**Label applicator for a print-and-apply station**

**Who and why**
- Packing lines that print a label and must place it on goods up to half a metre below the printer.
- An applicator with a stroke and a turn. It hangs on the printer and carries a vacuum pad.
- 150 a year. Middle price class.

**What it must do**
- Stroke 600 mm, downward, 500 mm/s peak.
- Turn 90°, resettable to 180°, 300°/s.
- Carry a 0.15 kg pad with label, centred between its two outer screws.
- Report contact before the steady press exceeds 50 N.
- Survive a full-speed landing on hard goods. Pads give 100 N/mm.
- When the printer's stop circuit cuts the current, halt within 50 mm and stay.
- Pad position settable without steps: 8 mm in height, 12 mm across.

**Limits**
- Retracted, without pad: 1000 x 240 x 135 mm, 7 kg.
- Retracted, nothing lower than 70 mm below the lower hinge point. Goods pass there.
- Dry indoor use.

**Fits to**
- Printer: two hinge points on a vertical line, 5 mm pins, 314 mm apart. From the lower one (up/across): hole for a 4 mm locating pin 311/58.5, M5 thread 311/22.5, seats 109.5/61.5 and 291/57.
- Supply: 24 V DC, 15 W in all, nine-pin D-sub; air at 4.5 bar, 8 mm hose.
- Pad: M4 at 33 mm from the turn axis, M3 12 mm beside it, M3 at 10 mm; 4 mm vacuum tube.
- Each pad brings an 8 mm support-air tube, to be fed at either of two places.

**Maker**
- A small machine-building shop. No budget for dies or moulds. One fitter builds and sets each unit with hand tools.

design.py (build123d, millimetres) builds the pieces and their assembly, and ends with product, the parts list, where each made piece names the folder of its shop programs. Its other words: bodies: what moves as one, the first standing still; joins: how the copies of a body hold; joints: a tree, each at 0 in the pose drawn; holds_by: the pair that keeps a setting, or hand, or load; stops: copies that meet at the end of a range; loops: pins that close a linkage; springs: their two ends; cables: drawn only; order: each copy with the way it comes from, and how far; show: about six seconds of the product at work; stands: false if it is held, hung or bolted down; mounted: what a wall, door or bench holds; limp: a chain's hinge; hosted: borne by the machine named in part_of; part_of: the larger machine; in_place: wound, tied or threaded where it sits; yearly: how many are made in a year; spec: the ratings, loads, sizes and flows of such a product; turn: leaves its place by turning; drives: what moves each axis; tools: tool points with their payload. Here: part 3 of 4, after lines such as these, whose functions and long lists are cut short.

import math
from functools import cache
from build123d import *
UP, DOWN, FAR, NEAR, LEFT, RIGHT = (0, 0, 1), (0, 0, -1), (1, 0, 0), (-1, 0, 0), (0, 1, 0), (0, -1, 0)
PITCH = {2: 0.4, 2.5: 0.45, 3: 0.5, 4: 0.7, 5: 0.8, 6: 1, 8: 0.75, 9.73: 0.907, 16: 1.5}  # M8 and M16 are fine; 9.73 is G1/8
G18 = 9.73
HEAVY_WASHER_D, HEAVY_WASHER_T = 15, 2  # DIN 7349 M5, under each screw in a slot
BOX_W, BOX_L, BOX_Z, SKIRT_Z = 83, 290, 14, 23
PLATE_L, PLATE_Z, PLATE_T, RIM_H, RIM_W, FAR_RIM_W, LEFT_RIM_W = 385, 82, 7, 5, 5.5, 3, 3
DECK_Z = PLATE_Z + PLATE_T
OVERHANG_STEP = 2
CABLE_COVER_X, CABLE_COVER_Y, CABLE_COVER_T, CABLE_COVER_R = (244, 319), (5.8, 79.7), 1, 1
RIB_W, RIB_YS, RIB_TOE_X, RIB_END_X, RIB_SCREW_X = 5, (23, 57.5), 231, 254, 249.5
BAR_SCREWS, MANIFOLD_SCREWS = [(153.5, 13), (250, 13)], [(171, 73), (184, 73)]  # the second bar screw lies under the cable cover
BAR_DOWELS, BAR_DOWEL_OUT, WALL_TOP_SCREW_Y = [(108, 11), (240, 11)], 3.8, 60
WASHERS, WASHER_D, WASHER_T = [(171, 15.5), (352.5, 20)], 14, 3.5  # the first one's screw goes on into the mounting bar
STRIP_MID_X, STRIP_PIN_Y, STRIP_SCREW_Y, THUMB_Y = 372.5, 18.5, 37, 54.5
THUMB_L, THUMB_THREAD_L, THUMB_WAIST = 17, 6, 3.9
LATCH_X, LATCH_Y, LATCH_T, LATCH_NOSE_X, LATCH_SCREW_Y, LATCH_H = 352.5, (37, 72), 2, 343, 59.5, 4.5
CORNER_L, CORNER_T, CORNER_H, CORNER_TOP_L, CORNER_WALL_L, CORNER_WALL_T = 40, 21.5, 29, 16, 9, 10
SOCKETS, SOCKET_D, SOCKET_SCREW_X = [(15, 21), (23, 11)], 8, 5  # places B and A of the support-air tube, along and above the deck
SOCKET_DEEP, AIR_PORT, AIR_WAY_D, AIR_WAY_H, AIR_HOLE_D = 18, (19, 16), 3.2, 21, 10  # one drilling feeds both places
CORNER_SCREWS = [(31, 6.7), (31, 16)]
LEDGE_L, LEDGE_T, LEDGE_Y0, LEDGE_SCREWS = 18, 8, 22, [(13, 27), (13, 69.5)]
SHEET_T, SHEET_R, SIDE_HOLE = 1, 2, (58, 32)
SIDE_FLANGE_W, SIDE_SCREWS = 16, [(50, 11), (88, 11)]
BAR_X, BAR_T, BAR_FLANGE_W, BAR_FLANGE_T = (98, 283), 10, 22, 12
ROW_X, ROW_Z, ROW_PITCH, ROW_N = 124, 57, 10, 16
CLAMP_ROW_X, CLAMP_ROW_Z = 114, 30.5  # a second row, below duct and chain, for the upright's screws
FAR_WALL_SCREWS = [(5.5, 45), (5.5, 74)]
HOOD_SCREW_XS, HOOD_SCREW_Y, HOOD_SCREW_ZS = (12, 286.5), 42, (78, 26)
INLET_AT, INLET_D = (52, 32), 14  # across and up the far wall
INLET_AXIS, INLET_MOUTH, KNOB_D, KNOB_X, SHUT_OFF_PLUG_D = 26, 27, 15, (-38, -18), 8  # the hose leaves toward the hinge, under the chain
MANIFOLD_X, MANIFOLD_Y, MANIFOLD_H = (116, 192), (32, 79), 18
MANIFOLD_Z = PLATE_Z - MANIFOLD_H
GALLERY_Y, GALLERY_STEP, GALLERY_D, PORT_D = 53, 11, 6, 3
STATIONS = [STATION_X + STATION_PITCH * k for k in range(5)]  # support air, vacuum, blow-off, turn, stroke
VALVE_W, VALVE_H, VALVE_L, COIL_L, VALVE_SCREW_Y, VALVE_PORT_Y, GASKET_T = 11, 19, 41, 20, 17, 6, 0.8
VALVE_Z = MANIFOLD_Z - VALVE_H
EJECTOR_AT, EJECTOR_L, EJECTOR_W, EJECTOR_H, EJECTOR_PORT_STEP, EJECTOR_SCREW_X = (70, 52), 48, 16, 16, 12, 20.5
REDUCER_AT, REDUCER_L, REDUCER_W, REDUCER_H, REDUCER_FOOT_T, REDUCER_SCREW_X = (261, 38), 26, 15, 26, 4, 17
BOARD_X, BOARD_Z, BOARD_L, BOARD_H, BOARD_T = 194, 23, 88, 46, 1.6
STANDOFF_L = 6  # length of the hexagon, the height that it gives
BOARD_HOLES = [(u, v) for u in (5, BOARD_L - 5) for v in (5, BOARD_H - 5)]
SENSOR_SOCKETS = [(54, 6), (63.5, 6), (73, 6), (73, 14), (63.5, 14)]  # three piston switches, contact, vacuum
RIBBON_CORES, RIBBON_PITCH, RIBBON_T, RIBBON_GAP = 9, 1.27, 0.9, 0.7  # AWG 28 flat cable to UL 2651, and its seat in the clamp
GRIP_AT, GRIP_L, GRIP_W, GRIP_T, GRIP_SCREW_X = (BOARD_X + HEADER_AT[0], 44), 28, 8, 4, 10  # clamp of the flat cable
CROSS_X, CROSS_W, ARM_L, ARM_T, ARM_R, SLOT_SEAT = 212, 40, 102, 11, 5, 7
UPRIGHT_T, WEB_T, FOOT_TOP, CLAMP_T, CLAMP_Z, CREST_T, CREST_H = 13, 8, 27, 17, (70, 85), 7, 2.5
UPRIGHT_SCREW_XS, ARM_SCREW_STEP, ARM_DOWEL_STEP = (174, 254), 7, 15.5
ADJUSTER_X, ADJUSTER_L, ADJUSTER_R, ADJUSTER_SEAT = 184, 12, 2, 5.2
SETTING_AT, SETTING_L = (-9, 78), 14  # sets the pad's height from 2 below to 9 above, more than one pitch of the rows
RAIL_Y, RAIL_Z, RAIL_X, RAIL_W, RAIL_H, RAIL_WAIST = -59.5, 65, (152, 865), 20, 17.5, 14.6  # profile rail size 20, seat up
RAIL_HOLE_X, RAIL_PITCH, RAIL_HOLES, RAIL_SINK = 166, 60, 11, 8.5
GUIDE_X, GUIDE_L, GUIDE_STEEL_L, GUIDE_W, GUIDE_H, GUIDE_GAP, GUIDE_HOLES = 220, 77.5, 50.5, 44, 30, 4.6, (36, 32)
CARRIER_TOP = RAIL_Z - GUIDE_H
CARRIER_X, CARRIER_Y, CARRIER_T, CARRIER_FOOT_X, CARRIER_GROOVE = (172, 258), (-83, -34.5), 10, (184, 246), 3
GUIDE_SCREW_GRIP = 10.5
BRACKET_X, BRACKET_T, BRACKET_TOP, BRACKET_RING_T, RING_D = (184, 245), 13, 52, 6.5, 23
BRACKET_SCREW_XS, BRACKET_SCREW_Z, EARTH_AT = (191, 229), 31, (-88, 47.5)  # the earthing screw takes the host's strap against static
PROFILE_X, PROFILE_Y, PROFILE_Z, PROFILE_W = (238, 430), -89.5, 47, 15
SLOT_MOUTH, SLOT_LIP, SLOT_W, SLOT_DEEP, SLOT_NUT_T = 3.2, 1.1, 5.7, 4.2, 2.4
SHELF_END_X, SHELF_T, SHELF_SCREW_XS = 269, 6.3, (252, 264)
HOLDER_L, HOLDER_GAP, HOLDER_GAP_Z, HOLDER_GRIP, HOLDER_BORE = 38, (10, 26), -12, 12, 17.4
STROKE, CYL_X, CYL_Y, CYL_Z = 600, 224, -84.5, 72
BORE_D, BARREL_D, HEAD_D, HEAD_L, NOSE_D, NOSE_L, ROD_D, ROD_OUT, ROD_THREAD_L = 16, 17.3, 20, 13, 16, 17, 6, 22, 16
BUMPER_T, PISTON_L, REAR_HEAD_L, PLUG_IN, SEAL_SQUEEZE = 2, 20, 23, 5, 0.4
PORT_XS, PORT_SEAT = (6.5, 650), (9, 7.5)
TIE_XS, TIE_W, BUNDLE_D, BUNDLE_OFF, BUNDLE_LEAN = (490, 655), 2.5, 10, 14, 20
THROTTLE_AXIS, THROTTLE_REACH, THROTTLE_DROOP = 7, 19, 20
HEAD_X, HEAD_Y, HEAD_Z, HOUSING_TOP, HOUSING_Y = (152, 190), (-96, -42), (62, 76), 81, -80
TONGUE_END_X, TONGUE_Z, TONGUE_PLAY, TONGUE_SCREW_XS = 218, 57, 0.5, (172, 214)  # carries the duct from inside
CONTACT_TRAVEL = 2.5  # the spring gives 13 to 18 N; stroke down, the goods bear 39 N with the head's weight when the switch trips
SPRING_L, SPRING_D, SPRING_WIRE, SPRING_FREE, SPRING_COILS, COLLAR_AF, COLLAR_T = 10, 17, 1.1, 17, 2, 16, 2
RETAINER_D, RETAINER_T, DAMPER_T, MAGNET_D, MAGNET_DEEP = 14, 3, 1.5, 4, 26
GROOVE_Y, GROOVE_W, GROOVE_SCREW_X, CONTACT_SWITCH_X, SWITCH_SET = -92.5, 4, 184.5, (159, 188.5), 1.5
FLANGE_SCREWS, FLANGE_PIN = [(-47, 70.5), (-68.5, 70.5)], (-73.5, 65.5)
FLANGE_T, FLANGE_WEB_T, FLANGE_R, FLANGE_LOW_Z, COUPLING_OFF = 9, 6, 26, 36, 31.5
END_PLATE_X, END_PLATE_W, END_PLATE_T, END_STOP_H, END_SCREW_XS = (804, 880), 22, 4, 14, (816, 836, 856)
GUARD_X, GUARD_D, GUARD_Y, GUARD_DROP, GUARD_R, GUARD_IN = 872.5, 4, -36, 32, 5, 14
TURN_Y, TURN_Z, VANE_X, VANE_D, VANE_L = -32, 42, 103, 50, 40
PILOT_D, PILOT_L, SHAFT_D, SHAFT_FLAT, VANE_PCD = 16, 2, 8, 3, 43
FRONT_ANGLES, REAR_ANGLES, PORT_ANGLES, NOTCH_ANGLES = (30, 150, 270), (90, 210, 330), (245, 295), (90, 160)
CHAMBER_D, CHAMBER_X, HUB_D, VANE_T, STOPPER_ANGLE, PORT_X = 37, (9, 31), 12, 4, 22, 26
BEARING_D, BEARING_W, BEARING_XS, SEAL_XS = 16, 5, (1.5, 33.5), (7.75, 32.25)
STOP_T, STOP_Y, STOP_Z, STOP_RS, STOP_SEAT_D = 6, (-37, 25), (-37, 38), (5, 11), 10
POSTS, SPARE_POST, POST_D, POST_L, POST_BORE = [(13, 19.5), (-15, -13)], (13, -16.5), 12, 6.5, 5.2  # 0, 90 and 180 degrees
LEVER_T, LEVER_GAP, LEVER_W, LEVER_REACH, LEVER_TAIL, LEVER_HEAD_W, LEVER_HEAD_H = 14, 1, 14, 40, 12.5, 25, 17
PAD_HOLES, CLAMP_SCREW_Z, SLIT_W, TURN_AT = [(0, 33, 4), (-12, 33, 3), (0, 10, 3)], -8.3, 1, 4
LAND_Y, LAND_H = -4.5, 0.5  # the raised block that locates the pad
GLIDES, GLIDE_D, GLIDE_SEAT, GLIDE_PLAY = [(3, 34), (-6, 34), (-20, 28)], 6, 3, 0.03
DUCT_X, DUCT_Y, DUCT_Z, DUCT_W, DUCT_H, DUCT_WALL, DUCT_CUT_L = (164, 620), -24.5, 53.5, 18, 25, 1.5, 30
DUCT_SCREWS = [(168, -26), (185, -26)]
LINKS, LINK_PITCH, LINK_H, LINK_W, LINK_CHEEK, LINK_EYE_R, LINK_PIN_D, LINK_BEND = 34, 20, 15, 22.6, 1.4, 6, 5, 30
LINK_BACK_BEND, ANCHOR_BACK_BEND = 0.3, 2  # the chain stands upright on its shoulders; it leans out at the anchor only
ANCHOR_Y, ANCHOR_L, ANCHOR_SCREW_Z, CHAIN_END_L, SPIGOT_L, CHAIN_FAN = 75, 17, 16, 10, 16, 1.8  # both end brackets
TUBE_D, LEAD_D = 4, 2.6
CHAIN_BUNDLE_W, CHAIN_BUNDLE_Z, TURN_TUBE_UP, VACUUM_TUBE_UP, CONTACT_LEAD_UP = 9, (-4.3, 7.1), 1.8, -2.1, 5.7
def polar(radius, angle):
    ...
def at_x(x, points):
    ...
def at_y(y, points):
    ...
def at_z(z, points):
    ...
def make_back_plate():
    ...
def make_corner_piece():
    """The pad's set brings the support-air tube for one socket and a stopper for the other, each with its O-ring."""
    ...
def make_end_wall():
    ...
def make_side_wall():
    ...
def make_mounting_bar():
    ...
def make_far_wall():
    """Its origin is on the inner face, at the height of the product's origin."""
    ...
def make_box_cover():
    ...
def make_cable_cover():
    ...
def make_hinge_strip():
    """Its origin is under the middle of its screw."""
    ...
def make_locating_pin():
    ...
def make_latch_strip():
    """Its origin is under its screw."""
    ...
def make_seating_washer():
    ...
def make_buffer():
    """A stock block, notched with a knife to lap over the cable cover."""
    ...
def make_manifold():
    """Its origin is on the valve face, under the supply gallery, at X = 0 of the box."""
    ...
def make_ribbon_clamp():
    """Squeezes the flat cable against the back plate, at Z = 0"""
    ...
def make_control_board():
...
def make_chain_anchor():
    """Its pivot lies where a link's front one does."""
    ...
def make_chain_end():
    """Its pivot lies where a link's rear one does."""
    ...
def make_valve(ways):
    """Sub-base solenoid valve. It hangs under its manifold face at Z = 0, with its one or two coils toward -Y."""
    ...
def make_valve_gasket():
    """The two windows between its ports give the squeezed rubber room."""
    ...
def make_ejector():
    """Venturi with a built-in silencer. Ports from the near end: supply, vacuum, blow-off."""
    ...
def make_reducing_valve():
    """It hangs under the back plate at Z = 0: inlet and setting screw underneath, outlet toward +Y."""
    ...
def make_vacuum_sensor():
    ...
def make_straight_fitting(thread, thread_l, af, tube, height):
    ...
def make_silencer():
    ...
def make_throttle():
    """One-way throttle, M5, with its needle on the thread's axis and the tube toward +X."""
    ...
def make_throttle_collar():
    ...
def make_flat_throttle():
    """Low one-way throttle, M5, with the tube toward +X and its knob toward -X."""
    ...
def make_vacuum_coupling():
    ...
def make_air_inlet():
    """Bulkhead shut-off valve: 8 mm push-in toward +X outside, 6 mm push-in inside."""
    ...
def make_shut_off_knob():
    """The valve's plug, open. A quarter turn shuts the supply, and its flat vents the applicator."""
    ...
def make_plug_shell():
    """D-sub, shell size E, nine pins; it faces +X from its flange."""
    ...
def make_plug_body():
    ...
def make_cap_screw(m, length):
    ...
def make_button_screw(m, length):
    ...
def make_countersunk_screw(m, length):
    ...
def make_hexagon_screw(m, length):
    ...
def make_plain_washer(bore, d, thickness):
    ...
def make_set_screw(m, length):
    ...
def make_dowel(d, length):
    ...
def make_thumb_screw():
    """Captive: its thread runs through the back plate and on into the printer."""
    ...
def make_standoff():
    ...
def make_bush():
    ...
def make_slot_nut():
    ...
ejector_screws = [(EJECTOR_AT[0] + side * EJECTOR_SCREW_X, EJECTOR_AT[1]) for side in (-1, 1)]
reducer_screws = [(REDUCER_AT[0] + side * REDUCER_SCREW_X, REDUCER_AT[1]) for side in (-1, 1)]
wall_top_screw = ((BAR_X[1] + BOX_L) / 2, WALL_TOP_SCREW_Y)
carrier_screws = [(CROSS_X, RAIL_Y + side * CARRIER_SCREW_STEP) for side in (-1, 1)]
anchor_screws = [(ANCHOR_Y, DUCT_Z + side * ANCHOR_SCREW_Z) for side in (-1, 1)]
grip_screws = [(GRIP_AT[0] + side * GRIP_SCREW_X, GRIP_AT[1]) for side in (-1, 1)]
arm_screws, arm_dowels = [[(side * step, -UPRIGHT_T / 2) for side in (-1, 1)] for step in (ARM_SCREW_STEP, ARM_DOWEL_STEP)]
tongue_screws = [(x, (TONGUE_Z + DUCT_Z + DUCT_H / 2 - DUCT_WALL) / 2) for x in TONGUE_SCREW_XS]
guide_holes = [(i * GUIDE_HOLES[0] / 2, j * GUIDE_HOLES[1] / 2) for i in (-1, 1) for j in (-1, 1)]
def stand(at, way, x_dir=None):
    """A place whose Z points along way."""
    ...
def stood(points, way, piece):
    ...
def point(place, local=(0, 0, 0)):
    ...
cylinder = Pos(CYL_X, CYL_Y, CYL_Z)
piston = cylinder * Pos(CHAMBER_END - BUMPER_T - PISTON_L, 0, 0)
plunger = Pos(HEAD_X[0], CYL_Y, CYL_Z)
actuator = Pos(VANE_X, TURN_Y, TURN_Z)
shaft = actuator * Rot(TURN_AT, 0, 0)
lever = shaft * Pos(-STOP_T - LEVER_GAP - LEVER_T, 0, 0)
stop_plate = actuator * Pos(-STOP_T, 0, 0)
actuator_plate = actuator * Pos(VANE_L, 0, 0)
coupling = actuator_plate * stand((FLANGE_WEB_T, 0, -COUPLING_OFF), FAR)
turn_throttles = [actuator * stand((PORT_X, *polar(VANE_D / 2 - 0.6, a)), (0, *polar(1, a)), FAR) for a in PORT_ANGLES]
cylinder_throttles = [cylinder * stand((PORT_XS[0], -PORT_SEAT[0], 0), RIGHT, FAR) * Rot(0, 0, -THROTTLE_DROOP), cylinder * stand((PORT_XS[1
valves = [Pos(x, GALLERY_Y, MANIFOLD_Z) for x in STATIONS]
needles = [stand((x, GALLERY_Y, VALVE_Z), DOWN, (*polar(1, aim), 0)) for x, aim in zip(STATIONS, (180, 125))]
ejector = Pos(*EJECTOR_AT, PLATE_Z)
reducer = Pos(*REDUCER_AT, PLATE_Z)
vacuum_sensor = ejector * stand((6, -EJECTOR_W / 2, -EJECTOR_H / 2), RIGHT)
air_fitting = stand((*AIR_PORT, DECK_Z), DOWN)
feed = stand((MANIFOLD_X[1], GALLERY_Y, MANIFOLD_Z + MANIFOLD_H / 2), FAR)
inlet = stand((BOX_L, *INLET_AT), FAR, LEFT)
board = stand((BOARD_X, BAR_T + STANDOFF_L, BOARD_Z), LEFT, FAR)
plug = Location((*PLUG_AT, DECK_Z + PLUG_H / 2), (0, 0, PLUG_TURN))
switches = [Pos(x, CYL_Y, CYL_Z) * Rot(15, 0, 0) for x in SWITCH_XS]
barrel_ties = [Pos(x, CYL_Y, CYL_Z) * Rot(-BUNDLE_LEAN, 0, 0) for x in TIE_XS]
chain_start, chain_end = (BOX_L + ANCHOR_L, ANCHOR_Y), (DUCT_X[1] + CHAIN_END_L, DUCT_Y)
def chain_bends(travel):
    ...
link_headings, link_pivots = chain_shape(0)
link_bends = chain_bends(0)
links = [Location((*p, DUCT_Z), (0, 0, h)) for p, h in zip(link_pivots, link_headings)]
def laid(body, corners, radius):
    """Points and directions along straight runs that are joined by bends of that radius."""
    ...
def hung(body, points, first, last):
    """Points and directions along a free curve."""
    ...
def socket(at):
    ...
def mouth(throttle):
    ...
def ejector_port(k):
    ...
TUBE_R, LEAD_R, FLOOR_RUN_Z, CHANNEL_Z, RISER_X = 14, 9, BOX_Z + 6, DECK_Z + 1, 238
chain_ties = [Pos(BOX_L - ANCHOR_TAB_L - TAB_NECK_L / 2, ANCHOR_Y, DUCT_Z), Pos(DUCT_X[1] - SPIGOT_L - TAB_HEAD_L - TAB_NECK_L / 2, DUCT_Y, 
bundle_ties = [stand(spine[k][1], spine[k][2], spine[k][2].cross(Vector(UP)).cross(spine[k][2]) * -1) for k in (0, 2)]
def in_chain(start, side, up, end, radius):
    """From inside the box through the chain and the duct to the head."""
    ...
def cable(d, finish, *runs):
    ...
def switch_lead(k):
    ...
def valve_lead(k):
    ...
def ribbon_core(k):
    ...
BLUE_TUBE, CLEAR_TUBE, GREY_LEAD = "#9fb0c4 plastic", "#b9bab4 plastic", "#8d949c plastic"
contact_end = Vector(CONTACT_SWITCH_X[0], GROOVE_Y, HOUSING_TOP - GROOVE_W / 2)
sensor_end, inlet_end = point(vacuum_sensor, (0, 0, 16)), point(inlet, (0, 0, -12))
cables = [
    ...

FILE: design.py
    cable(TUBE_D, CLEAR_TUBE, in_chain([ejector_port(0), (*EJECTOR_AT, FLOOR_RUN_Z), (110, 70, FLOOR_RUN_Z), (RISER_X + 10, 70, FLOOR_RUN_Z)], 0, VACUUM_TUBE_UP,
                                       [(184, DUCT_Y, DUCT_Z - 5), (170, TURN_Y, TURN_Z - COUPLING_OFF), point(coupling, (0, 0, 3))], TUBE_R - 1)),
    cable(TUBE_D, CLEAR_TUBE, laid("frame", [mouth(needles[1]), point(needles[1], (THROTTLE_REACH + 7, 0, THROTTLE_AXIS)), (84, 74, VALVE_Z - THROTTLE_AXIS), (ejector_port(-1).X, EJECTOR_AT[1], VALVE_Z - THROTTLE_AXIS), ejector_port(-1)], TUBE_R)),
    cable(TUBE_D, BLUE_TUBE, laid("frame", [(STATIONS[2], GALLERY_Y, VALVE_Z - 9), (STATIONS[2], GALLERY_Y, FLOOR_RUN_Z - 1), (125, 42, FLOOR_RUN_Z - 1), (ejector_port(1).X, EJECTOR_AT[1], FLOOR_RUN_Z + 4), ejector_port(1)], TUBE_R - 1)),
    cable(TUBE_D, CLEAR_TUBE, laid("frame", [mouth(needles[0]), (98, GALLERY_Y, VALVE_Z - THROTTLE_AXIS), (60, 30, 34), (*AIR_PORT, 34), point(air_fitting, (0, 0, 6))], TUBE_R)),
    cable(TUBE_D, CLEAR_TUBE, hung("carriage", [point(coupling, (0, 0, -12)), point(coupling, (0, 0, -19)), (117, -37.5, 6.4), (104, -45.5, 2.5), (88, -49.5, 2.1), (68, -45, 3.8), (48, -36, 8.5), (26, -23, 15.5), (14, -11, 17), (8.5, -2.3, 17)],
                                   NEAR, (-0.5, 1, 0))),
    *[cable(LEAD_D, GREY_LEAD, *switch_lead(k)) for k in range(3)],
    cable(LEAD_D, GREY_LEAD, in_chain([socket(SENSOR_SOCKETS[3]), (socket(SENSOR_SOCKETS[3]).X, 30, socket(SENSOR_SOCKETS[3]).Z), (250, 62, DUCT_Z)], 0, CONTACT_LEAD_UP,
                                      [(TONGUE_END_X + 22, DUCT_Y, DUCT_Z + CONTACT_LEAD_UP), (TONGUE_END_X + 8, DUCT_Y + 5, DUCT_Z + 1.5), (166, DUCT_Y + 5, DUCT_Z + 0.5)], LEAD_R),
          hung("carriage", [(157, -20.5, 54), (153.5, -22, 63), (154, -30, 72.5), (154, -45, 78), (152, -66, 79), (149.5, -82, 82.5), contact_end + (-6.5, 1, 2.8), contact_end], (-1, 0, 0.4), FAR)),
    cable(LEAD_D, GREY_LEAD, laid("frame", [sensor_end, sensor_end + (0, -11, 0), (sensor_end.X, 26, FLOOR_RUN_Z + 4), (130, 44, FLOOR_RUN_Z + 4), (socket(SENSOR_SOCKETS[4]).X, 44, socket(SENSOR_SOCKETS[4]).Z), socket(SENSOR_SOCKETS[4])], LEAD_R)),
    cable(3, "black rubber", hung("carriage", [(DUCT_SCREWS[1][0] - 4.4, -27, 67.6), (172, -31, 68), (161, -32, 69), (155.5, -32, 68), (153.5, -32, 64)], NEAR, (-0.5, 0, -1))),  # bonds actuator and head against static; without its ring terminals
    *[cable(2, "black plastic", valve_lead(k)) for k in range(5)],
    *[cable(RIBBON_T, "#aaa69c plastic" if k else "#a5483c plastic", *ribbon_core(k)) for k in range(RIBBON_CORES)],
]

if __name__ == "__main__":
    throttle, collar, gasket = make_throttle(), make_throttle_collar(), make_valve_gasket()
    three_port, five_port, link, switch, band = make_valve(3), make_valve(5), make_chain_link(), make_cylinder_switch(), make_switch_band()
    bumper, piston_seal, post = make_ring(ROD_D, 15, BUMPER_T), make_lip_seal(11, BORE_D + 2 * SEAL_SQUEEZE, 3), make_stop_post()
    barrel_tie, bundle_tie, small_fitting = make_barrel_tie(), make_bundle_tie(BUNDLE_D), make_straight_fitting(5, 3.5, 8, TUBE_D, 13)
    clamp_screws, heavy_washer = [(x, CLAMP_ROW_Z) for x in UPRIGHT_SCREW_XS], make_plain_washer(5.3, HEAVY_WASHER_D, HEAVY_WASHER_T)
    rim_z, under_z, post_x = DECK_Z + RIM_H, PLATE_Z + OVERHANG_STEP, VANE_X - STOP_T
    posts = [(TURN_Y + y, TURN_Z + z) for y, z in POSTS]
    board_holes = [(BOARD_X + u, BOARD_Z + v) for u, v in BOARD_HOLES]
    assembly = Compound(children=[
        Pos(0, 0, PLATE_Z) * make_back_plate(),  # Back plate-1
        Pos(0, 0, DECK_Z) * make_corner_piece(),  # Corner piece-1
        air_fitting * small_fitting,  # Support-air fitting-1
        stand((SOCKET_SCREW_X, CORNER_WALL_T / 2, DECK_Z + SOCKETS[0][1]), NEAR) * make_cap_screw(4, 6),  # Upper socket screw-1
        stand((SOCKET_SCREW_X, CORNER_WALL_T / 2, DECK_Z + SOCKETS[1][1]), NEAR) * make_cap_screw(4, 14),  # Lower socket screw-1
        *stood(at_z(PLATE_Z, CORNER_SCREWS), DOWN, make_cap_screw(3, 12)),  # Corner screw
        Pos(0, 0, BOX_Z) * make_end_wall(),  # End wall-1
        *stood(at_z(PLATE_Z - LEDGE_T, LEDGE_SCREWS), DOWN, make_cap_screw(3, 12)),  # End wall screw
        Pos(0, 0, SKIRT_Z) * make_side_wall(),  # Side wall-1
        *stood(at_z(PLATE_Z - SHEET_T, SIDE_SCREWS), DOWN, make_button_screw(3, 5)),  # Side wall screw
        Pos(0, 0, SKIRT_Z) * make_mounting_bar(),  # Mounting bar-1
        *stood(at_z(PLATE_Z + BAR_DOWEL_OUT, BAR_DOWELS), DOWN, make_dowel(4, 12)),  # Bar dowel
        Pos(*BAR_SCREWS[0], DECK_Z - 4.2) * make_cap_screw(4, 10),  # Bar screw-1
        Pos(*BAR_SCREWS[1], DECK_Z) * make_countersunk_screw(4, 14),  # Far bar screw-1
        Pos(BAR_X[1], 0, 0) * make_far_wall(),  # Far wall-1
        *stood(at_x(BOX_L, FAR_WALL_SCREWS), FAR, make_button_screw(4, 14)),  # Far wall screw
        Pos(*wall_top_screw, DECK_Z) * make_countersunk_screw(3, 14),  # Wall top screw-1
        Pos(0, 0, BOX_Z) * make_box_cover(),  # Box cover-1
        *stood([(x, HOOD_SCREW_Y, BOX_Z) for x in HOOD_SCREW_XS], DOWN, make_button_screw(3, 6)),  # Cover screw
        *stood(at_y(BOX_W, zip(HOOD_SCREW_XS, HOOD_SCREW_ZS)), LEFT, make_button_screw(3, 6)),  # Cover screw
        Pos(0, 0, rim_z - CABLE_COVER_T) * make_cable_cover(),  # Cable cover-1
        *stood([(RIB_SCREW_X, y, rim_z) for y in RIB_YS], UP, make_button_screw(2.5, 6)),  # Cable cover screw
        Pos(0, 0, DECK_Z) * make_buffer(),  # Buffer-1
        Pos(STRIP_MID_X, STRIP_SCREW_Y, DECK_Z) * make_hinge_strip(),  # Hinge strip-1
        Pos(STRIP_MID_X, STRIP_SCREW_Y, rim_z) * make_countersunk_screw(4, 10),  # Strip screw-1
        Pos(STRIP_MID_X, STRIP_PIN_Y, rim_z) * make_locating_pin(),  # Locating pin-1
        stand((STRIP_MID_X, THUMB_Y, under_z - THUMB_L + THUMB_THREAD_L), DOWN) * make_thumb_screw(),  # Thumb screw-1

        Pos(LATCH_X, LATCH_SCREW_Y, DECK_Z) * make_latch_strip(),  # Latch strip-1
        Pos(LATCH_X, LATCH_SCREW_Y, DECK_Z + LATCH_T) * make_cap_screw(3, 6),  # Latch screw-1
        *stood(at_z(DECK_Z, WASHERS), UP, make_seating_washer()),  # Seating washer
        Pos(*WASHERS[0], DECK_Z + WASHER_T) * make_countersunk_screw(4, 20),  # Long washer screw-1
        Pos(*WASHERS[1], DECK_Z + WASHER_T) * make_countersunk_screw(4, 8),  # Washer screw-1
        plug * make_plug_shell(),  # Plug shell-1
        plug * make_plug_body(),  # Plug body-1
        Pos(*GRIP_AT, PLATE_Z) * make_ribbon_clamp(),  # Ribbon clamp-1
        *stood(at_z(PLATE_Z - GRIP_T, grip_screws), DOWN, make_button_screw(3, 8)),  # Ribbon clamp screw
        *stood(at_y(BAR_T, board_holes), LEFT, make_standoff()),  # Standoff
        board * make_control_board(),  # Control board-1
        *stood(at_y(BAR_T + STANDOFF_L + BOARD_T, board_holes), LEFT, make_button_screw(3, 5)),  # Board screw
        Pos(0, GALLERY_Y, MANIFOLD_Z) * make_manifold(),  # Manifold-1
        *stood(at_z(DECK_Z - 4.2, MANIFOLD_SCREWS), UP, make_cap_screw(4, 8)),  # Manifold screw
        *[place * three_port for place in valves[:3]],  # Three-port valve
        *[place * five_port for place in valves[3:]],  # Five-port valve
        *[place * gasket for place in valves],  # Valve gasket
        *stood([(x, GALLERY_Y + side * VALVE_SCREW_Y, VALVE_Z) for x in STATIONS for side in (-1, 1)], DOWN, make_cap_screw(2.5, 25)),  # Valve screw
        *[place * throttle for place in cylinder_throttles + needles],  # Throttle
        *[place * collar for place in cylinder_throttles + needles],  # Throttle collar
        stand((STATIONS[2], GALLERY_Y, VALVE_Z), DOWN) * small_fitting,  # Blow-off fitting-1
        feed * make_straight_fitting(G18, 6, 12, 6, 18),  # Feed fitting-1
        *stood([(MANIFOLD_X[0], GALLERY_Y + side * GALLERY_STEP, MANIFOLD_Z + MANIFOLD_H / 2) for side in (-1, 1)], NEAR, make_silencer()),  # Silencer
        ejector * make_ejector(),  # Ejector-1
        *stood(at_z(PLATE_Z - EJECTOR_H, ejector_screws), DOWN, make_cap_screw(3, 20)),  # Ejector screw
        vacuum_sensor * make_vacuum_sensor(),  # Vacuum sensor-1
        reducer * make_reducing_valve(),  # Reducing valve-1
        *stood(at_z(PLATE_Z - REDUCER_FOOT_T, reducer_screws), DOWN, make_button_screw(3, 8)),  # Reducing valve screw
        inlet * make_air_inlet(),  # Air inlet-1
        inlet * Pos(0, 0, INLET_AXIS) * make_shut_off_knob(),  # Shut-off knob-1
        stand((BAR_X[1], *INLET_AT), NEAR) * make_nut(INLET_D, 17, 4),  # Inlet nut-1
        Pos(CROSS_X, 0, 0) * make_upright(),  # Upright-1
        *stood(at_y(-WEB_T, clamp_screws), RIGHT, heavy_washer),  # Heavy washer
        *stood(at_y(-WEB_T - HEAVY_WASHER_T, clamp_screws), RIGHT, make_hexagon_screw(5, 20)),  # Upright screw
        Pos(ADJUSTER_X, 0, 0) * make_adjusting_block(),  # Adjusting block-1
        stand((ADJUSTER_X, ADJUSTER_SEAT - WEB_T, ROW_Z), RIGHT) * make_cap_screw(5, 12),  # Adjusting block screw-1
        stand((CROSS_X - CROSS_W / 2 - SETTING_L, *SETTING_AT), NEAR) * make_set_screw(5, SETTING_L),  # Setting screw-1
        Pos(CROSS_X, 0, 0) * make_cross_arm(),  # Cross arm-1
        *stood([(CROSS_X + x, y, 5.5) for x, y in arm_screws], DOWN, make_cap_screw(5, 16)),  # Arm screw
        *stood([(CROSS_X + x, y, ARM_T - 7) for x, y in arm_dowels], UP, make_dowel(4, 12)),  # Arm dowel
        Pos(GUIDE_X, RAIL_Y, 0) * make_carrier(),  # Carrier-1
        *stood(at_z(SLOT_SEAT, carrier_screws), DOWN, heavy_washer),  # Heavy washer
        *stood(at_z(SLOT_SEAT - HEAVY_WASHER_T, carrier_screws), DOWN, make_cap_screw(5, 16)),  # Carrier screw
        Pos(GUIDE_X, RAIL_Y, RAIL_Z) * make_guide_block(),  # Guide block-1
        *stood([(GUIDE_X + x, RAIL_Y + y, CARRIER_TOP - GUIDE_SCREW_GRIP) for x, y in guide_holes], DOWN, make_cap_screw(5, 16)),  # Guide screw
        cylinder * make_cylinder_bracket(),  # Cylinder bracket-1
        *stood([(x, CARRIER_Y[0] - BRACKET_T + 4.5, BRACKET_SCREW_Z) for x in BRACKET_SCREW_XS], RIGHT, make_cap_screw(4, 16)),  # Bracket screw
        stand((sum(BRACKET_SCREW_XS) / 2, CARRIER_Y[0] - 7, BRACKET_SCREW_Z), LEFT) * make_dowel(4, 12),  # Bracket dowel-1
        stand((BRACKET_X[0], *EARTH_AT), NEAR) * make_cap_screw(4, 8),  # Earthing screw-1
        Pos(PROFILE_X[0], PROFILE_Y, PROFILE_Z + PROFILE_W / 2) * make_support_profile(),  # Support profile-1
        *stood([(x, PROFILE_Y, PROFILE_Z + SLOT_LIP) for x in SHELF_SCREW_XS], UP, make_slot_nut()),  # Slot nut
        *stood([(x, PROFILE_Y, PROFILE_Z - SHELF_T) for x in SHELF_SCREW_XS], DOWN, make_cap_screw(3, 10)),  # Profile screw
        Pos(PROFILE_X[1], CYL_Y, CYL_Z) * make_barrel_holder(),  # Barrel holder-1
        stand((PROFILE_X[1] + HOLDER_GRIP, PROFILE_Y, PROFILE_Z + PROFILE_W / 2), FAR) * make_cap_screw(3, 20),  # Holder screw-1
        cylinder * make_cylinder_head(),  # Cylinder head-1
        cylinder * make_cylinder_barrel(),  # Cylinder barrel-1
        cylinder * make_cylinder_cap(),  # Cylinder cap-1
        cylinder * Pos(-NOSE_L, 0, 0) * make_ring(ROD_D + 0.05, 8, NOSE_L - 5),  # Rod bush-1
        cylinder * Pos(-5, 0, 0) * make_lip_seal(ROD_D - 2 * SEAL_SQUEEZE, 10, 4),  # Rod seal-1
        *[piston * Pos(x, 0, 0) * bumper for x in (-BUMPER_T, PISTON_L)],  # Cylinder bumper
        cylinder * make_piston_rod(),  # Piston rod-1
        piston * make_piston(),  # Piston-1
        *[piston * place * piston_seal for place in (Location((5, 0, 0), (0, 0, 180)), Pos(15, 0, 0))],  # Piston seal
        piston * Pos(8, 0, 0) * make_ring(11, 15.4, 4),  # Piston magnet-1
        stand((CYL_X - BRACKET_RING_T, CYL_Y, CYL_Z), NEAR, (0, *polar(1, 35))) * make_nose_nut(),  # Nose nut-1
        *[place * band for place in switches],  # Switch band
        *[place * switch for place in switches],  # Piston switch
        *[place * barrel_tie for place in barrel_ties],  # Barrel tie
        *[place * bundle_tie for place in bundle_ties],  # Bundle tie
        *[place * make_chain_tie() for place in chain_ties],  # Chain tie
        plunger * make_plunger(),  # Plunger-1
        stand((CYL_X - ROD_OUT - MAGNET_DEEP, CYL_Y, CYL_Z), FAR) * make_dowel(MAGNET_D, 4),  # Plunger magnet-1
        plunger * stand((0, 0, 0), NEAR) * make_plain_washer(7.4, RETAINER_D, DAMPER_T),  # Damping washer-1
        plunger * stand((-DAMPER_T, 0, 0), NEAR) * make_retainer(),  # Retainer-1
        plunger * stand((-DAMPER_T - RETAINER_T, 0, 0), NEAR) * make_countersunk_screw(4, 10),  # Retainer screw-1
        stand((HEAD_X[1], CYL_Y, CYL_Z), FAR) * make_contact_spring(),  # Contact spring-1
        plunger * make_head_block(),  # Head block-1
        plunger * stand((0.5, 0, 0), FAR) * make_bush(),  # Plunger bush-1
        Pos(GROOVE_SCREW_X, GROOVE_Y, HOUSING_TOP - GROOVE_W) * make_contact_switch(),  # Contact switch-1
        Pos(GROOVE_SCREW_X, GROOVE_Y, HOUSING_TOP) * make_cap_screw(2, 8),  # Switch screw-1
        Pos(RAIL_HOLE_X, RAIL_Y, RAIL_Z) * make_rail(),  # Rail-1
        stand((RAIL_HOLE_X, RAIL_Y, RAIL_Z - RAIL_H + RAIL_SINK), DOWN) * make_cap_screw(5, 20),  # Rail screw-1
        Pos(RAIL_X[1], RAIL_Y, RAIL_Z) * make_rail_end(),  # Rail end-1
        *stood([(x, RAIL_Y, RAIL_Z + END_PLATE_T) for x in END_SCREW_XS], UP, make_countersunk_screw(4, 10)),  # Rail end screw
        Pos(GUARD_X, RAIL_Y + END_PLATE_W / 2 - GUARD_IN, RAIL_Z) * make_chain_guard(),  # Chain guard-1
        stand((GUARD_X + GUARD_D / 2 + 5, RAIL_Y + 3, RAIL_Z), FAR) * make_set_screw(3, 5),  # Guard screw-1
        actuator_plate * make_actuator_plate(),  # Actuator plate-1
        *stood(at_x(HEAD_X[0] - FLANGE_T, FLANGE_SCREWS), NEAR, make_cap_screw(4, 16)),  # Plate screw
        stand((HEAD_X[0] - 6, *FLANGE_PIN), FAR) * make_dowel(3, 10),  # Plate dowel-1
        coupling * make_vacuum_coupling(),  # Vacuum coupling-1
        actuator * make_vane_half(False),  # Actuator front-1
        actuator * make_vane_half(True),  # Actuator rear-1
        actuator * make_vane_stopper(),  # Vane stopper-1
        *[actuator * Pos(x, 0, 0) * make_vane_bearing() for x in BEARING_XS],  # Shaft bearing
        *[actuator * Pos(x - 0.75, 0, 0) * make_ring(SHAFT_D - SEAL_SQUEEZE, SHAFT_D + 2.4, 1.5) for x in SEAL_XS],  # Shaft seal
        shaft * make_vane_shaft(),  # Vane shaft-1
        shaft * make_vane_seal(),  # Vane seal-1
        *[place * make_flat_throttle() for place in turn_throttles],  # Turn throttle
        *[actuator_plate * stand((FLANGE_WEB_T, *polar(VANE_PCD / 2, a)), FAR) * make_button_screw(5, 12) for a in REAR_ANGLES],  # Actuator screw
        stop_plate * make_stop_plate(),  # Stop plate-1
        *[stop_plate * stand((3, *polar(VANE_PCD / 2, a)), NEAR) * make_button_screw(5, 10) for a in FRONT_ANGLES[1:]],  # Stop plate screw
        stop_plate * stand((0, 0, 0), FAR) * make_thrust_ring(),  # Thrust ring-1
        *stood(at_x(post_x, posts), NEAR, post),  # Stop post
        *stood(at_x(post_x - POST_L, posts), NEAR, make_cap_screw(5, 12)),  # Post screw
        lever * make_pad_holder(),  # Pad holder-1
        *[lever * place for place in stood(at_x(LEVER_T - GLIDE_SEAT, GLIDES), FAR, make_glide())],  # Glide
        lever * stand((4.5, 2.5 - LEVER_W / 2, CLAMP_SCREW_Z), RIGHT) * make_cap_screw(3, 10),  # Holder clamp screw-1
        lever * stand((LEVER_T / 2, -SHAFT_FLAT - 4, 0), RIGHT) * make_set_screw(3, 4),  # Holder set screw-1
        Pos(DUCT_X[0], DUCT_Y, DUCT_Z) * make_duct(),  # Duct-1
        *stood(at_z(DUCT_Z + DUCT_H / 2, DUCT_SCREWS), UP, make_cap_screw(3, 8)),  # Duct screw
        *stood(at_y(DUCT_Y + DUCT_W / 2, tongue_screws), LEFT, make_button_screw(3, 6)),  # Duct side screw
        Location((*chain_end, DUCT_Z), (0, 0, 180)) * make_chain_end(),  # Chain end-1
        stand((DUCT_X[1] - SPIGOT_L / 2, DUCT_Y, DUCT_Z - DUCT_H / 2), DOWN) * make_button_screw(3, 8),  # Chain end screw-1
        Pos(chain_start[0] - LINK_PITCH, ANCHOR_Y, DUCT_Z) * make_chain_anchor(),  # Chain anchor-1
        *stood(at_x(BOX_L + 3, anchor_screws), FAR, make_button_screw(3, 10)),  # Anchor screw
        *[place * link for place in links],  # Chain link
    ])


def copies(name, count, first=1):
    return [f"{name}-{k}" for k in range(first, first + count)]


def made(name, material="aluminium 6061-T6", finish="aluminium"):
    return {name: {"folder": name.lower().replace(" ", "_"), "material": material, "finish": finish}}


def bought(name, what, material, finish, grams, *threads, **more):
    return {name: {"bought": what, "material": material, "finish": finish, "grams": grams, **({"threads": list(threads)} if threads else {}), **more}}


def thread(male, d, at, way, length, pitch=None):
    return {"male": male, "d": d, "pitch": pitch or PITCH[d], "from": list(at), "to": list(Vector(at) + Vector(way) * length)}


def put(names, way, travel=30):
    return {"put": [names] if isinstance(names, str) else names, "from": list(way), "travel": travel}


def stroked(travel):
    bends = chain_bends(travel)
    return {"stroke": travel, **{f"chain {k + 1}": round(bends[k] - link_bends[k], 3) for k in range(1, LINKS - 1)}}


CYLINDER = "round air cylinder 16 x 600, ISO 6432, double-acting, magnetic piston, self-adjusting end cushions, 90 N at 4.5 bar"
ACTUATOR = "pneumatic rotary vane actuator size 30, single vane, 270 degrees, double shaft, 1.6 N m at 4.5 bar"
GUIDE = "profile rail and carriage 20, standard, 713 long, tapped for an end stop, 17.8 kN"
CHAIN = "energy chain 15 x 23, pitch 20, bend radius 38, no back bend, with end brackets and tie tabs"
SWITCH = "magnetic cylinder switch 24 V, NPN, with band clamp"
THROTTLE = "one-way throttle elbow M5, 4 mm tube, 10 bar"
PLUG = "D-sub plug, 9 pins, for flat cable, 1 A"
INLET = "pneumatic shut-off valve 3/2 with knob, venting, bulkhead M14 x 1, 8 mm push-in, 10 bar"
SMALL_FITTING = "push-in pneumatic fitting M5, 4 mm tube, compact, 10 bar"
# The screws of mounting bar and stroke unit, the setting screw, the nose nut and the rod's thread go in with medium threadlocker; no join says so
SCREWS = {
    "ISO4762 M2x8": ["Switch screw"], "ISO4762 M2.5x25": ["Valve screw"], "ISO4762 M3x6": ["Latch screw"], "ISO4762 M3x8": ["Duct screw"],
    "ISO4762 M3x10": ["Profile screw", "Holder clamp screw"], "ISO4762 M3x12": ["Corner screw", "End wall screw"], "ISO4762 M3x20": ["Ejector screw", "Holder screw"],
    "ISO4762 M4x8": ["Manifold screw", "Earthing screw"], "ISO4762 M4x10": ["Bar screw"], "ISO4762 M4x6": ["Upper socket screw"], "ISO4762 M4x16": ["Bracket screw", "Plate screw"],
    "ISO4762 M4x14": ["Lower socket screw"], "ISO4762 M5x12": ["Post screw", "Adjusting block screw"], "ISO4762 M5x16": ["Arm screw", "Guide screw", "Carrier screw"],
    "ISO4762 M5x20": ["Rail screw"], "ISO4017 M5x20": ["Upright screw"],
    "ISO7380 M2.5x6": ["Cable cover screw"], "ISO7380 M3x5": ["Side wall screw", "Board screw"], "ISO7380 M3x6": ["Cover screw", "Duct side screw"],
    "ISO7380 M3x8": ["Chain end screw", "Ribbon clamp screw", "Reducing valve screw"], "ISO7380 M3x10": ["Anchor screw"], "ISO7380 M4x14": ["Far wall screw"], "ISO7380 M5x10": ["Stop plate screw"], "ISO7380 M5x12": ["Actuator screw"],
    "ISO10642 M3x14": ["Wall top screw"], "ISO10642 M4x8": ["Washer screw"], "ISO10642 M4x10": ["Strip screw", "Retainer screw", "Rail end screw"], "ISO10642 M4x14": ["Far bar screw"], "ISO10642 M4x20": ["Long washer screw"],
    "ISO4026 M3x4": ["Holder set screw"], "ISO4026 M3x5": ["Guard screw"], "ISO4026 M5x14": ["Setting screw"],
    "ISO2338 3x10": ["Plate dowel"], "ISO2338 4x12": ["Arm dowel", "Bar dowel", "Bracket dowel"], "MAGNET 4x4": ["Plunger magnet"],
}
M5_STUD = thread(True, 5, (0, 0, 0), DOWN, 3.5)
CYLINDER_BODY = ["Cylinder head-1", "Cylinder barrel-1", "Cylinder cap-1", "Rod bush-1", "Rod seal-1"]
CYLINDER_ROD = ["Piston rod-1", "Piston-1", "Piston magnet-1", *copies("Piston seal", 2), *copies("Cylinder bumper", 2)]
ACTUATOR_BODY = ["Actuator front-1", "Actuator rear-1", "Vane stopper-1", *copies("Shaft bearing", 2), *copies("Shaft seal", 2)]
ACTUATOR_SHAFT = ["Vane shaft-1", "Vane seal-1"]
AIR_BAR, SHOW_STEP, QUARTER = 4.5, 20, 90 - TURN_AT
STROKE_SPEED, HEAD_KG, PAD_STIFFNESS = 500, 2.4, 100  # the throttles are set for this peak; N/mm of the pad's damping layer on hard goods
LANDING = round(90 + 26 + STROKE_SPEED / 1000 * math.sqrt(1000 * PAD_STIFFNESS * HEAD_KG))  # unreduced thrust, weight and the blow

product = {
    "name": "Stroke-turn label applicator, 600 mm",
    "yearly": 150,
    "pieces": {
        **made("Back plate", finish="#a2a2a7 paint"), **made("Corner piece", finish="#a2a2a7 paint"), **made("End wall"), **made("Mounting bar", finish="#85867f aluminium"), **made("Far wall"),
        **made("Side wall", "steel DC01", "#77777b paint"), **made("Box cover", "steel DC01", "#a2a2a7 paint"), **made("Cable cover", "stainless steel 304", "stainless steel"),
        **made("Hinge strip", "steel C45", "nickel"), **made("Locating pin", "stainless steel 303", "stainless steel"), **made("Latch strip"),
        **made("Ribbon clamp"), **made("Seating washer", "stainless steel 303", "stainless steel"),
        **made("Manifold"), **made("Control board", "FR4", "green plastic"),
        **made("Upright"), **made("Adjusting block"), **made("Cross arm"), **made("Carrier"), **made("Cylinder bracket"), **made("Support profile", "aluminium 6063-T6"), **made("Barrel holder"),
        **made("Head block"), **made("Plunger", "stainless steel 303", "stainless steel"), **made("Retainer", "stainless steel 303", "stainless steel"), **made("Contact spring", "spring steel", "zinc steel"),
        **made("Actuator plate"), **made("Stop plate"), **made("Stop post", "free-cutting steel 11SMnPb30", "blackened steel"), **made("Pad holder"), **made("Glide", "acetal (POM)", "white plastic"),
        **made("Thrust ring", "acetal (POM)", "black plastic"), **made("Nose nut", "free-cutting steel 11SMnPb30", "zinc steel"),
        **made("Rail end", finish="#9a9a94 aluminium"), **made("Chain guard", "stainless steel 304", "stainless steel"), **made("Duct", "aluminium 6063-T6"),
        **{name: {"bought": what, "finish": "zinc steel"} for what, names in SCREWS.items() for name in names},
        **bought("Rail", GUIDE, "bearing steel", "#8b8b86 steel", 1575, *[thread(False, 4, (x - RAIL_HOLE_X, 0, 0), DOWN, 8) for x in END_SCREW_XS]),
        **bought("Guide block", GUIDE, "bearing steel", "blackened steel", 300, *[thread(False, 5, p, UP, 6.5) for p in at_z(-GUIDE_H, guide_holes)]),
        **bought("Cylinder head", CYLINDER, "aluminium", "aluminium", 15, thread(True, NOSE_D, (0, 0, 0), NEAR, NOSE_L, 1.5), thread(False, 5, (PORT_XS[0], -PORT_SEAT[0], 0), LEFT, 4.2)),
        **bought("Cylinder barrel", CYLINDER, "stainless steel 304", "stainless steel", 170),
        **bought("Cylinder cap", CYLINDER, "aluminium", "aluminium", 11, thread(False, 5, (PORT_XS[1], -PORT_SEAT[1], 0), LEFT, 4.2)),
        **bought("Rod bush", CYLINDER, "sintered bronze", "bronze", 2), **bought("Rod seal", CYLINDER, "rubber NBR", "black rubber", 0.2), **bought("Cylinder bumper", CYLINDER, "TPU", "#c9c07a plastic", 0.3),
        **bought("Piston rod", CYLINDER, "stainless steel 303", "chrome", 150, thread(True, ROD_D, (-ROD_OUT, 0, 0), NEAR, ROD_THREAD_L)),
        **bought("Piston", CYLINDER, "aluminium", "aluminium", 6), **bought("Piston seal", CYLINDER, "rubber NBR", "black rubber", 0.3), **bought("Piston magnet", CYLINDER, "ferrite", "dark grey plastic", 2),
        **bought("Heavy washer", "heavy washer DIN 7349 M5, 15 x 2", "steel", "zinc steel", 2.4), **bought("Damping washer", "polyurethane washer 7.4 x 14 x 1.5, 90 Shore A", "TPU", "black rubber", 0.2),
        **bought("Actuator front", ACTUATOR, "aluminium", "aluminium", 72, *[thread(False, 5, (0, *polar(VANE_PCD / 2, a)), FAR, 8) for a in FRONT_ANGLES]),
        **bought("Actuator rear", ACTUATOR, "aluminium", "aluminium", 70, *[thread(False, 5, (VANE_L, *polar(VANE_PCD / 2, a)), NEAR, 8) for a in REAR_ANGLES],
                 *[thread(False, 5, (PORT_X, *polar(VANE_D / 2 - 0.6, a)), (0, *polar(-1, a)), 4.2) for a in PORT_ANGLES]),
        **bought("Vane stopper", ACTUATOR, "acetal (POM)", "white plastic", 4), **bought("Shaft bearing", ACTUATOR, "bearing steel", "steel", 4), **bought("Shaft seal", ACTUATOR, "rubber NBR", "black rubber", 0.1),
        **bought("Vane shaft", ACTUATOR, "steel", "steel", 43), **bought("Vane seal", ACTUATOR, "rubber NBR", "black rubber", 1),
        **bought("Chain link", CHAIN, "PA6-GF30", "#2c2c2c plastic", 3), **bought("Chain anchor", CHAIN, "PA6-GF30", "#2c2c2c plastic", 4),
        **bought("Chain end", CHAIN, "PA6-GF30", "#2c2c2c plastic", 5, thread(False, 3, (CHAIN_END_L + SPIGOT_L / 2, 0, DUCT_WALL + 0.1 - DUCT_H / 2), UP, CHAIN_BUNDLE_Z[0] + DUCT_H / 2 - DUCT_WALL - 0.1)),
        **bought("Three-port valve", "pneumatic solenoid valve 3/2, sub-base, 24 V DC 1 W, closed at rest", "aluminium", "light grey plastic", 36, thread(False, 5, (0, 0, -VALVE_H), UP, 4.5)),
        **bought("Five-port valve", "pneumatic solenoid valve 5/3, closed middle, sub-base, 4 mm tube, two coils at one end, 24 V DC 1 W each, hand buttons", "aluminium", "light grey plastic", 48),
        **bought("Reducing valve", "miniature pressure regulator with return flow, 4 mm push-in, 1 to 8 bar, set to 2.5 bar", "PBT", "black plastic", 22),
        **bought("Valve gasket", "sub-base valve gasket, NBR", "rubber NBR", "black rubber", 0.2),
        **bought("Ejector", "vacuum ejector, 0.7 mm nozzle, with silencer, 4 mm tube", "PBT", "black plastic", 22, thread(False, 5, (6, -EJECTOR_W / 2, -EJECTOR_H / 2), LEFT, 4.5)),
        **bought("Vacuum sensor", "vacuum sensor M5, 24 V, NPN", "PBT", "light grey plastic", 4, M5_STUD),
        **bought("Throttle", THROTTLE, "brass", "nickel", 7, M5_STUD), **bought("Throttle collar", THROTTLE, "acetal (POM)", "blue plastic", 0.1),
        **bought("Turn throttle", "low-profile one-way throttle elbow M5, 4 mm tube, with knob, 7 bar", "brass", "nickel", 5, M5_STUD),
        **bought("Blow-off fitting", SMALL_FITTING, "brass", "nickel", 3, M5_STUD), **bought("Support-air fitting", SMALL_FITTING, "brass", "nickel", 3, M5_STUD),
        **bought("Feed fitting", "push-in pneumatic fitting G1/8, 6 mm tube, compact, 10 bar", "brass", "nickel", 11, thread(True, G18, (0, 0, 0), DOWN, 6)),
        **bought("Silencer", "exhaust silencer G1/8, sintered", "sintered bronze", "bronze", 7, thread(True, G18, (0, 0, 0), DOWN, 6)),
        **bought("Vacuum coupling", "push-in bulkhead union M8 x 0.75, 4 mm tube", "brass", "nickel", 6, thread(True, 8, (0, 0, 0), DOWN, 12)),
        **bought("Air inlet", INLET, "PBT", "black plastic", 28, thread(True, INLET_D, (0, 0, 0), DOWN, 15, 1)), **bought("Shut-off knob", INLET, "acetal (POM)", "black plastic", 5),
        **bought("Inlet nut", "panel nut M14 x 1", "brass", "nickel", 3, thread(False, INLET_D, (0, 0, 0), UP, 4, 1)),
        **bought("Piston switch", SWITCH, "PA6", "#3a3a3c plastic", 3), **bought("Switch band", SWITCH, "PA6", "black plastic", 4),
        **bought("Contact switch", "magnetic switch 4 x 4 with a slotted lug, 24 V, NPN", "PA6", "#3a3a3c plastic", 2),
        **bought("Plug shell", PLUG, "steel", "nickel", 3), **bought("Plug body", PLUG, "PBT", "black plastic", 4),
        **bought("Plunger bush", "wrapped composite bush 8 x 10 x 10", "mild steel strip with sintered bronze and PTFE lining", "tin-plated steel", 2.12),
        **bought("Standoff", "male-female hexagon standoff M3 x 6 + 6, 5.5 across flats, brass", "brass", "brass", 1.41, thread(True, 3, (0, 0, -0.75), DOWN, 5.25), thread(False, 3, (0, 0, STANDOFF_L), DOWN, 4.5)),
        **bought("Thumb screw", "captive knurled thumb screw M5 x 17, with collar, head 20 x 11.5", "stainless steel 303", "stainless steel", 16, thread(True, 5, (0, 0, -THUMB_L), UP, THUMB_THREAD_L)),
        **bought("Slot nut", "slot nut M3 for 15 x 15 profile", "steel", "zinc steel", 0.7, thread(False, 3, (0, 0, 0), UP, SLOT_NUT_T)),
        **bought("Buffer", "self-adhesive rubber buffer 19 x 12.5 x 7", "rubber EPDM", "black rubber", 1.5),
        **bought("Barrel tie", "nylon tie 2.5 wide, round barrel and bundle", "PA6", "#dcdccb plastic", 0.3, flexible=True), **bought("Bundle tie", "nylon tie 2.5 wide, round the bundle", "PA6", "#dcdccb plastic", 0.2, flexible=True),
        **bought("Chain tie", "nylon tie 2.5 wide, round the chain's tubes", "PA6", "#dcdccb plastic", 0.2, flexible=True),
    },
    "bodies": {
        "frame": ["Back plate-1"],
        "rod": [*CYLINDER_ROD, "Plunger-1", "Plunger magnet-1", "Damping washer-1", "Retainer-1", "Retainer screw-1"],
        "carriage": ["Head block-1", "Plunger bush-1", "Contact spring-1", "Contact switch-1", "Switch screw-1", "Rail-1", "Rail screw-1", "Rail end-1", *copies("Rail end screw", 3), "Chain guard-1", "Guard screw-1",
                     "Actuator plate-1", *copies("Plate screw", 2), "Plate dowel-1", "Vacuum coupling-1", *ACTUATOR_BODY, *copies("Turn throttle", 2), *copies("Actuator screw", 3),
                     "Stop plate-1", *copies("Stop plate screw", 2), "Thrust ring-1", *copies("Stop post", 2), *copies("Post screw", 2), "Duct-1", *copies("Duct screw", 2), *copies("Duct side screw", 2), "Chain end-1", "Chain end screw-1", "Chain tie-2"],
        "thumb screw": ["Thumb screw-1"], "shut-off knob": ["Shut-off knob-1"],
        "pad holder": [*ACTUATOR_SHAFT, "Pad holder-1", *copies("Glide", 3), "Holder clamp screw-1", "Holder set screw-1"],
        **{f"link {k}": [f"Chain link-{k}"] for k in range(1, LINKS + 1)},
    },
    "joins": [
        ["Locating pin-1", "Hinge strip-1", "press"], *[[dowel, "Cross arm-1", "press"] for dowel in copies("Arm dowel", 2)], ["Bracket dowel-1", "Cylinder bracket-1", "press"], ["Plate dowel-1", "Actuator plate-1", "press"],
        *[[dowel, "Mounting bar-1", "press"] for dowel in copies("Bar dowel", 2)], ["Plunger bush-1", "Head block-1", "press"], ["Thrust ring-1", "Stop plate-1", "press"],
        *[[bumper, "Piston rod-1", "press"] for bumper in copies("Cylinder bumper", 2)],
        ["Plunger magnet-1", "Plunger-1", "glue"], ["Buffer-1", "Back plate-1", "glue"],
        ["Pad holder-1", "Vane shaft-1", "clamp"], ["Plug body-1", "Back plate-1", "rests"],
        *[[band, "Cylinder barrel-1", "clamp"] for band in copies("Switch band", 3)], *[[tie, "Cylinder barrel-1", "tie"] for tie in copies("Barrel tie", 2)],
        ["Chain tie-1", "Chain anchor-1", "tie"], ["Chain tie-2", "Chain end-1", "tie"],
    ],

    "joints": [
        {"name": "stroke", "type": "slide", "on": "frame", "moves": "carriage", "at": [GUIDE_X, RAIL_Y, RAIL_Z - RAIL_H / 2], "axis": NEAR, "range": [0, STROKE]},
        {"name": "contact", "type": "slide", "on": "carriage", "moves": "rod", "at": [sum(HEAD_X) / 2, CYL_Y, CYL_Z], "axis": NEAR, "range": [0, CONTACT_TRAVEL]},
        # The posts are set for a quarter turn. With the second one screwed into the spare hole, the same holder stops at a half turn.
        {"name": "turn", "type": "hinge", "on": "carriage", "moves": "pad holder", "at": [VANE_X, TURN_Y, TURN_Z], "axis": FAR, "range": [-TURN_AT, QUARTER]},
        {"name": "shut-off", "type": "hinge", "on": "frame", "moves": "shut-off knob", "at": list(point(inlet, (0, 0, INLET_AXIS))), "axis": RIGHT, "range": [0, 90], "holds_by": ["Air inlet-1", "Shut-off knob-1"]},
        {"name": "lock", "type": "screw", "on": "frame", "moves": "thumb screw", "at": [STRIP_MID_X, THUMB_Y, DECK_Z], "axis": UP, "pitch": PITCH[5], "range": [0, (THUMB_L - THUMB_THREAD_L) / PITCH[5] * 360], "hosted": True},
        *[{"name": f"chain {k + 1}", "type": "hinge", "on": f"link {k}" if k else "frame", "moves": f"link {k + 1}", "at": [*link_pivots[k], DUCT_Z], "axis": DOWN, "range": [-(LINK_BACK_BEND if k else ANCHOR_BACK_BEND) - link_bends[k], LINK_BEND - link_bends[k]], "limp": True} for k in range(LINKS)],
    ],
    "stops": [{"joint": "contact", "at": 0, "between": ["Head block-1", "Damping washer-1"]}, {"joint": "contact", "at": CONTACT_TRAVEL, "between": ["Head block-1", "Plunger-1"]},
              {"joint": "turn", "at": -TURN_AT, "between": ["Pad holder-1", "Stop post-1"]}, {"joint": "turn", "at": QUARTER, "between": ["Pad holder-1", "Stop post-2"]}],
    "loops": [{"between": [f"link {LINKS}", "carriage"], "at": [*chain_end, DUCT_Z], "axis": UP}],
    "springs": [{"copy": "Contact spring-1", "from": ["carriage", [HEAD_X[1], CYL_Y, CYL_Z]], "to": ["rod", [HEAD_X[1] + SPRING_L, CYL_Y, CYL_Z]]}],
    "drives": [
        # Stroke down, the cylinder lifts 26 N of head and pad with 78 N. It pushes with 50 N, and with 90 N if the reducing valve is opened.
        {"joint": "stroke", "by": ["Cylinder barrel-1", "Piston rod-1"], "rated": 78, "peak": 90, "speed": STROKE_SPEED},
        {"joint": "turn", "by": ["Actuator front-1", "Vane shaft-1"], "rated": 1.5, "peak": 1.6, "speed": 300},
    ],
    "tools": [{"on": "Pad holder-1", "at": list(point(lever, (-LAND_H, PAD_HOLES[1][0] / 2, PAD_HOLES[1][1]))), "payload_kg": 0.15}],
    "cables": cables,
    "order": [
        {"put": ["Back plate-1"]},
        {"group": "hinge strip", "steps": [{"put": ["Hinge strip-1"]}, put("Locating pin-1", UP)]}, put("@hinge strip", UP), put("Strip screw-1", UP), put("Thumb screw-1", DOWN),
        put("Latch strip-1", UP), put("Latch screw-1", UP), put(copies("Seating washer", 2), UP), put("Washer screw-1", UP),
        {"group": "corner", "steps": [{"put": ["Corner piece-1"]}, put("Support-air fitting-1", DOWN)]}, put("@corner", UP), put(copies("Corner screw", 2), DOWN), put(["Upper socket screw-1", "Lower socket screw-1"], NEAR),
        {"group": "bar", "steps": [{"put": ["Mounting bar-1"]}, put(copies("Bar dowel", 2), UP)]}, put("@bar", DOWN), put(["Bar screw-1", "Long washer screw-1", "Far bar screw-1"], UP),
        put(copies("Standoff", 4), LEFT), put("Control board-1", LEFT), put(copies("Board screw", 4), LEFT), put("Ribbon clamp-1", DOWN, 80), put(copies("Ribbon clamp screw", 2), DOWN),
        {"group": "valve block", "steps": [
            {"put": ["Manifold-1"]}, put("Feed fitting-1", FAR), put(copies("Silencer", 2), NEAR), put(copies("Valve gasket", 5), DOWN),
            *[step for k, fitting in enumerate((["Throttle-3", "Throttle collar-3"], ["Throttle-4", "Throttle collar-4"], ["Blow-off fitting-1"]))
              for step in ({"group": f"valve {k + 1}", "steps": [{"put": [f"Three-port valve-{k + 1}"]}, put(fitting, DOWN)]}, put(f"@valve {k + 1}", DOWN, 40))],
            put(copies("Five-port valve", 2), DOWN), put(copies("Valve screw", 10), DOWN, 40)]},
        put("@valve block", DOWN, 80), put(copies("Manifold screw", 2), UP),
        {"group": "ejector", "steps": [{"put": ["Ejector-1"]}, put("Vacuum sensor-1", RIGHT)]}, put("@ejector", DOWN, 80), put(copies("Ejector screw", 2), DOWN),
        put("Reducing valve-1", DOWN, 80), put(copies("Reducing valve screw", 2), DOWN),
        put("Side wall-1", RIGHT), put(copies("Side wall screw", 2), DOWN), put("End wall-1", DOWN, 70), put(copies("End wall screw", 2), DOWN),
        {"group": "far wall", "steps": [{"put": ["Far wall-1"]}, put("Chain anchor-1", FAR), put(copies("Anchor screw", 2), FAR), put(["Air inlet-1", "Shut-off knob-1"], FAR), put("Inlet nut-1", NEAR)]},
        put("@far wall", DOWN, 80), put(copies("Far wall screw", 2), FAR), put("Wall top screw-1", UP),
        put("Adjusting block-1", RIGHT), put("Adjusting block screw-1", RIGHT),
        {"group": "cross member", "steps": [{"put": ["Cross arm-1"]}, put(copies("Arm dowel", 2), UP), put("Upright-1", UP), put(copies("Arm screw", 2), DOWN)]},
        put("@cross member", RIGHT), put(copies("Heavy washer", 2), RIGHT), put(copies("Upright screw", 2), RIGHT), put("Setting screw-1", NEAR),
        {"group": "stroke unit", "steps": [
            {"put": ["Carrier-1"]}, put(["Guide block-1", "Rail-1"], UP), put(copies("Guide screw", 4), DOWN),
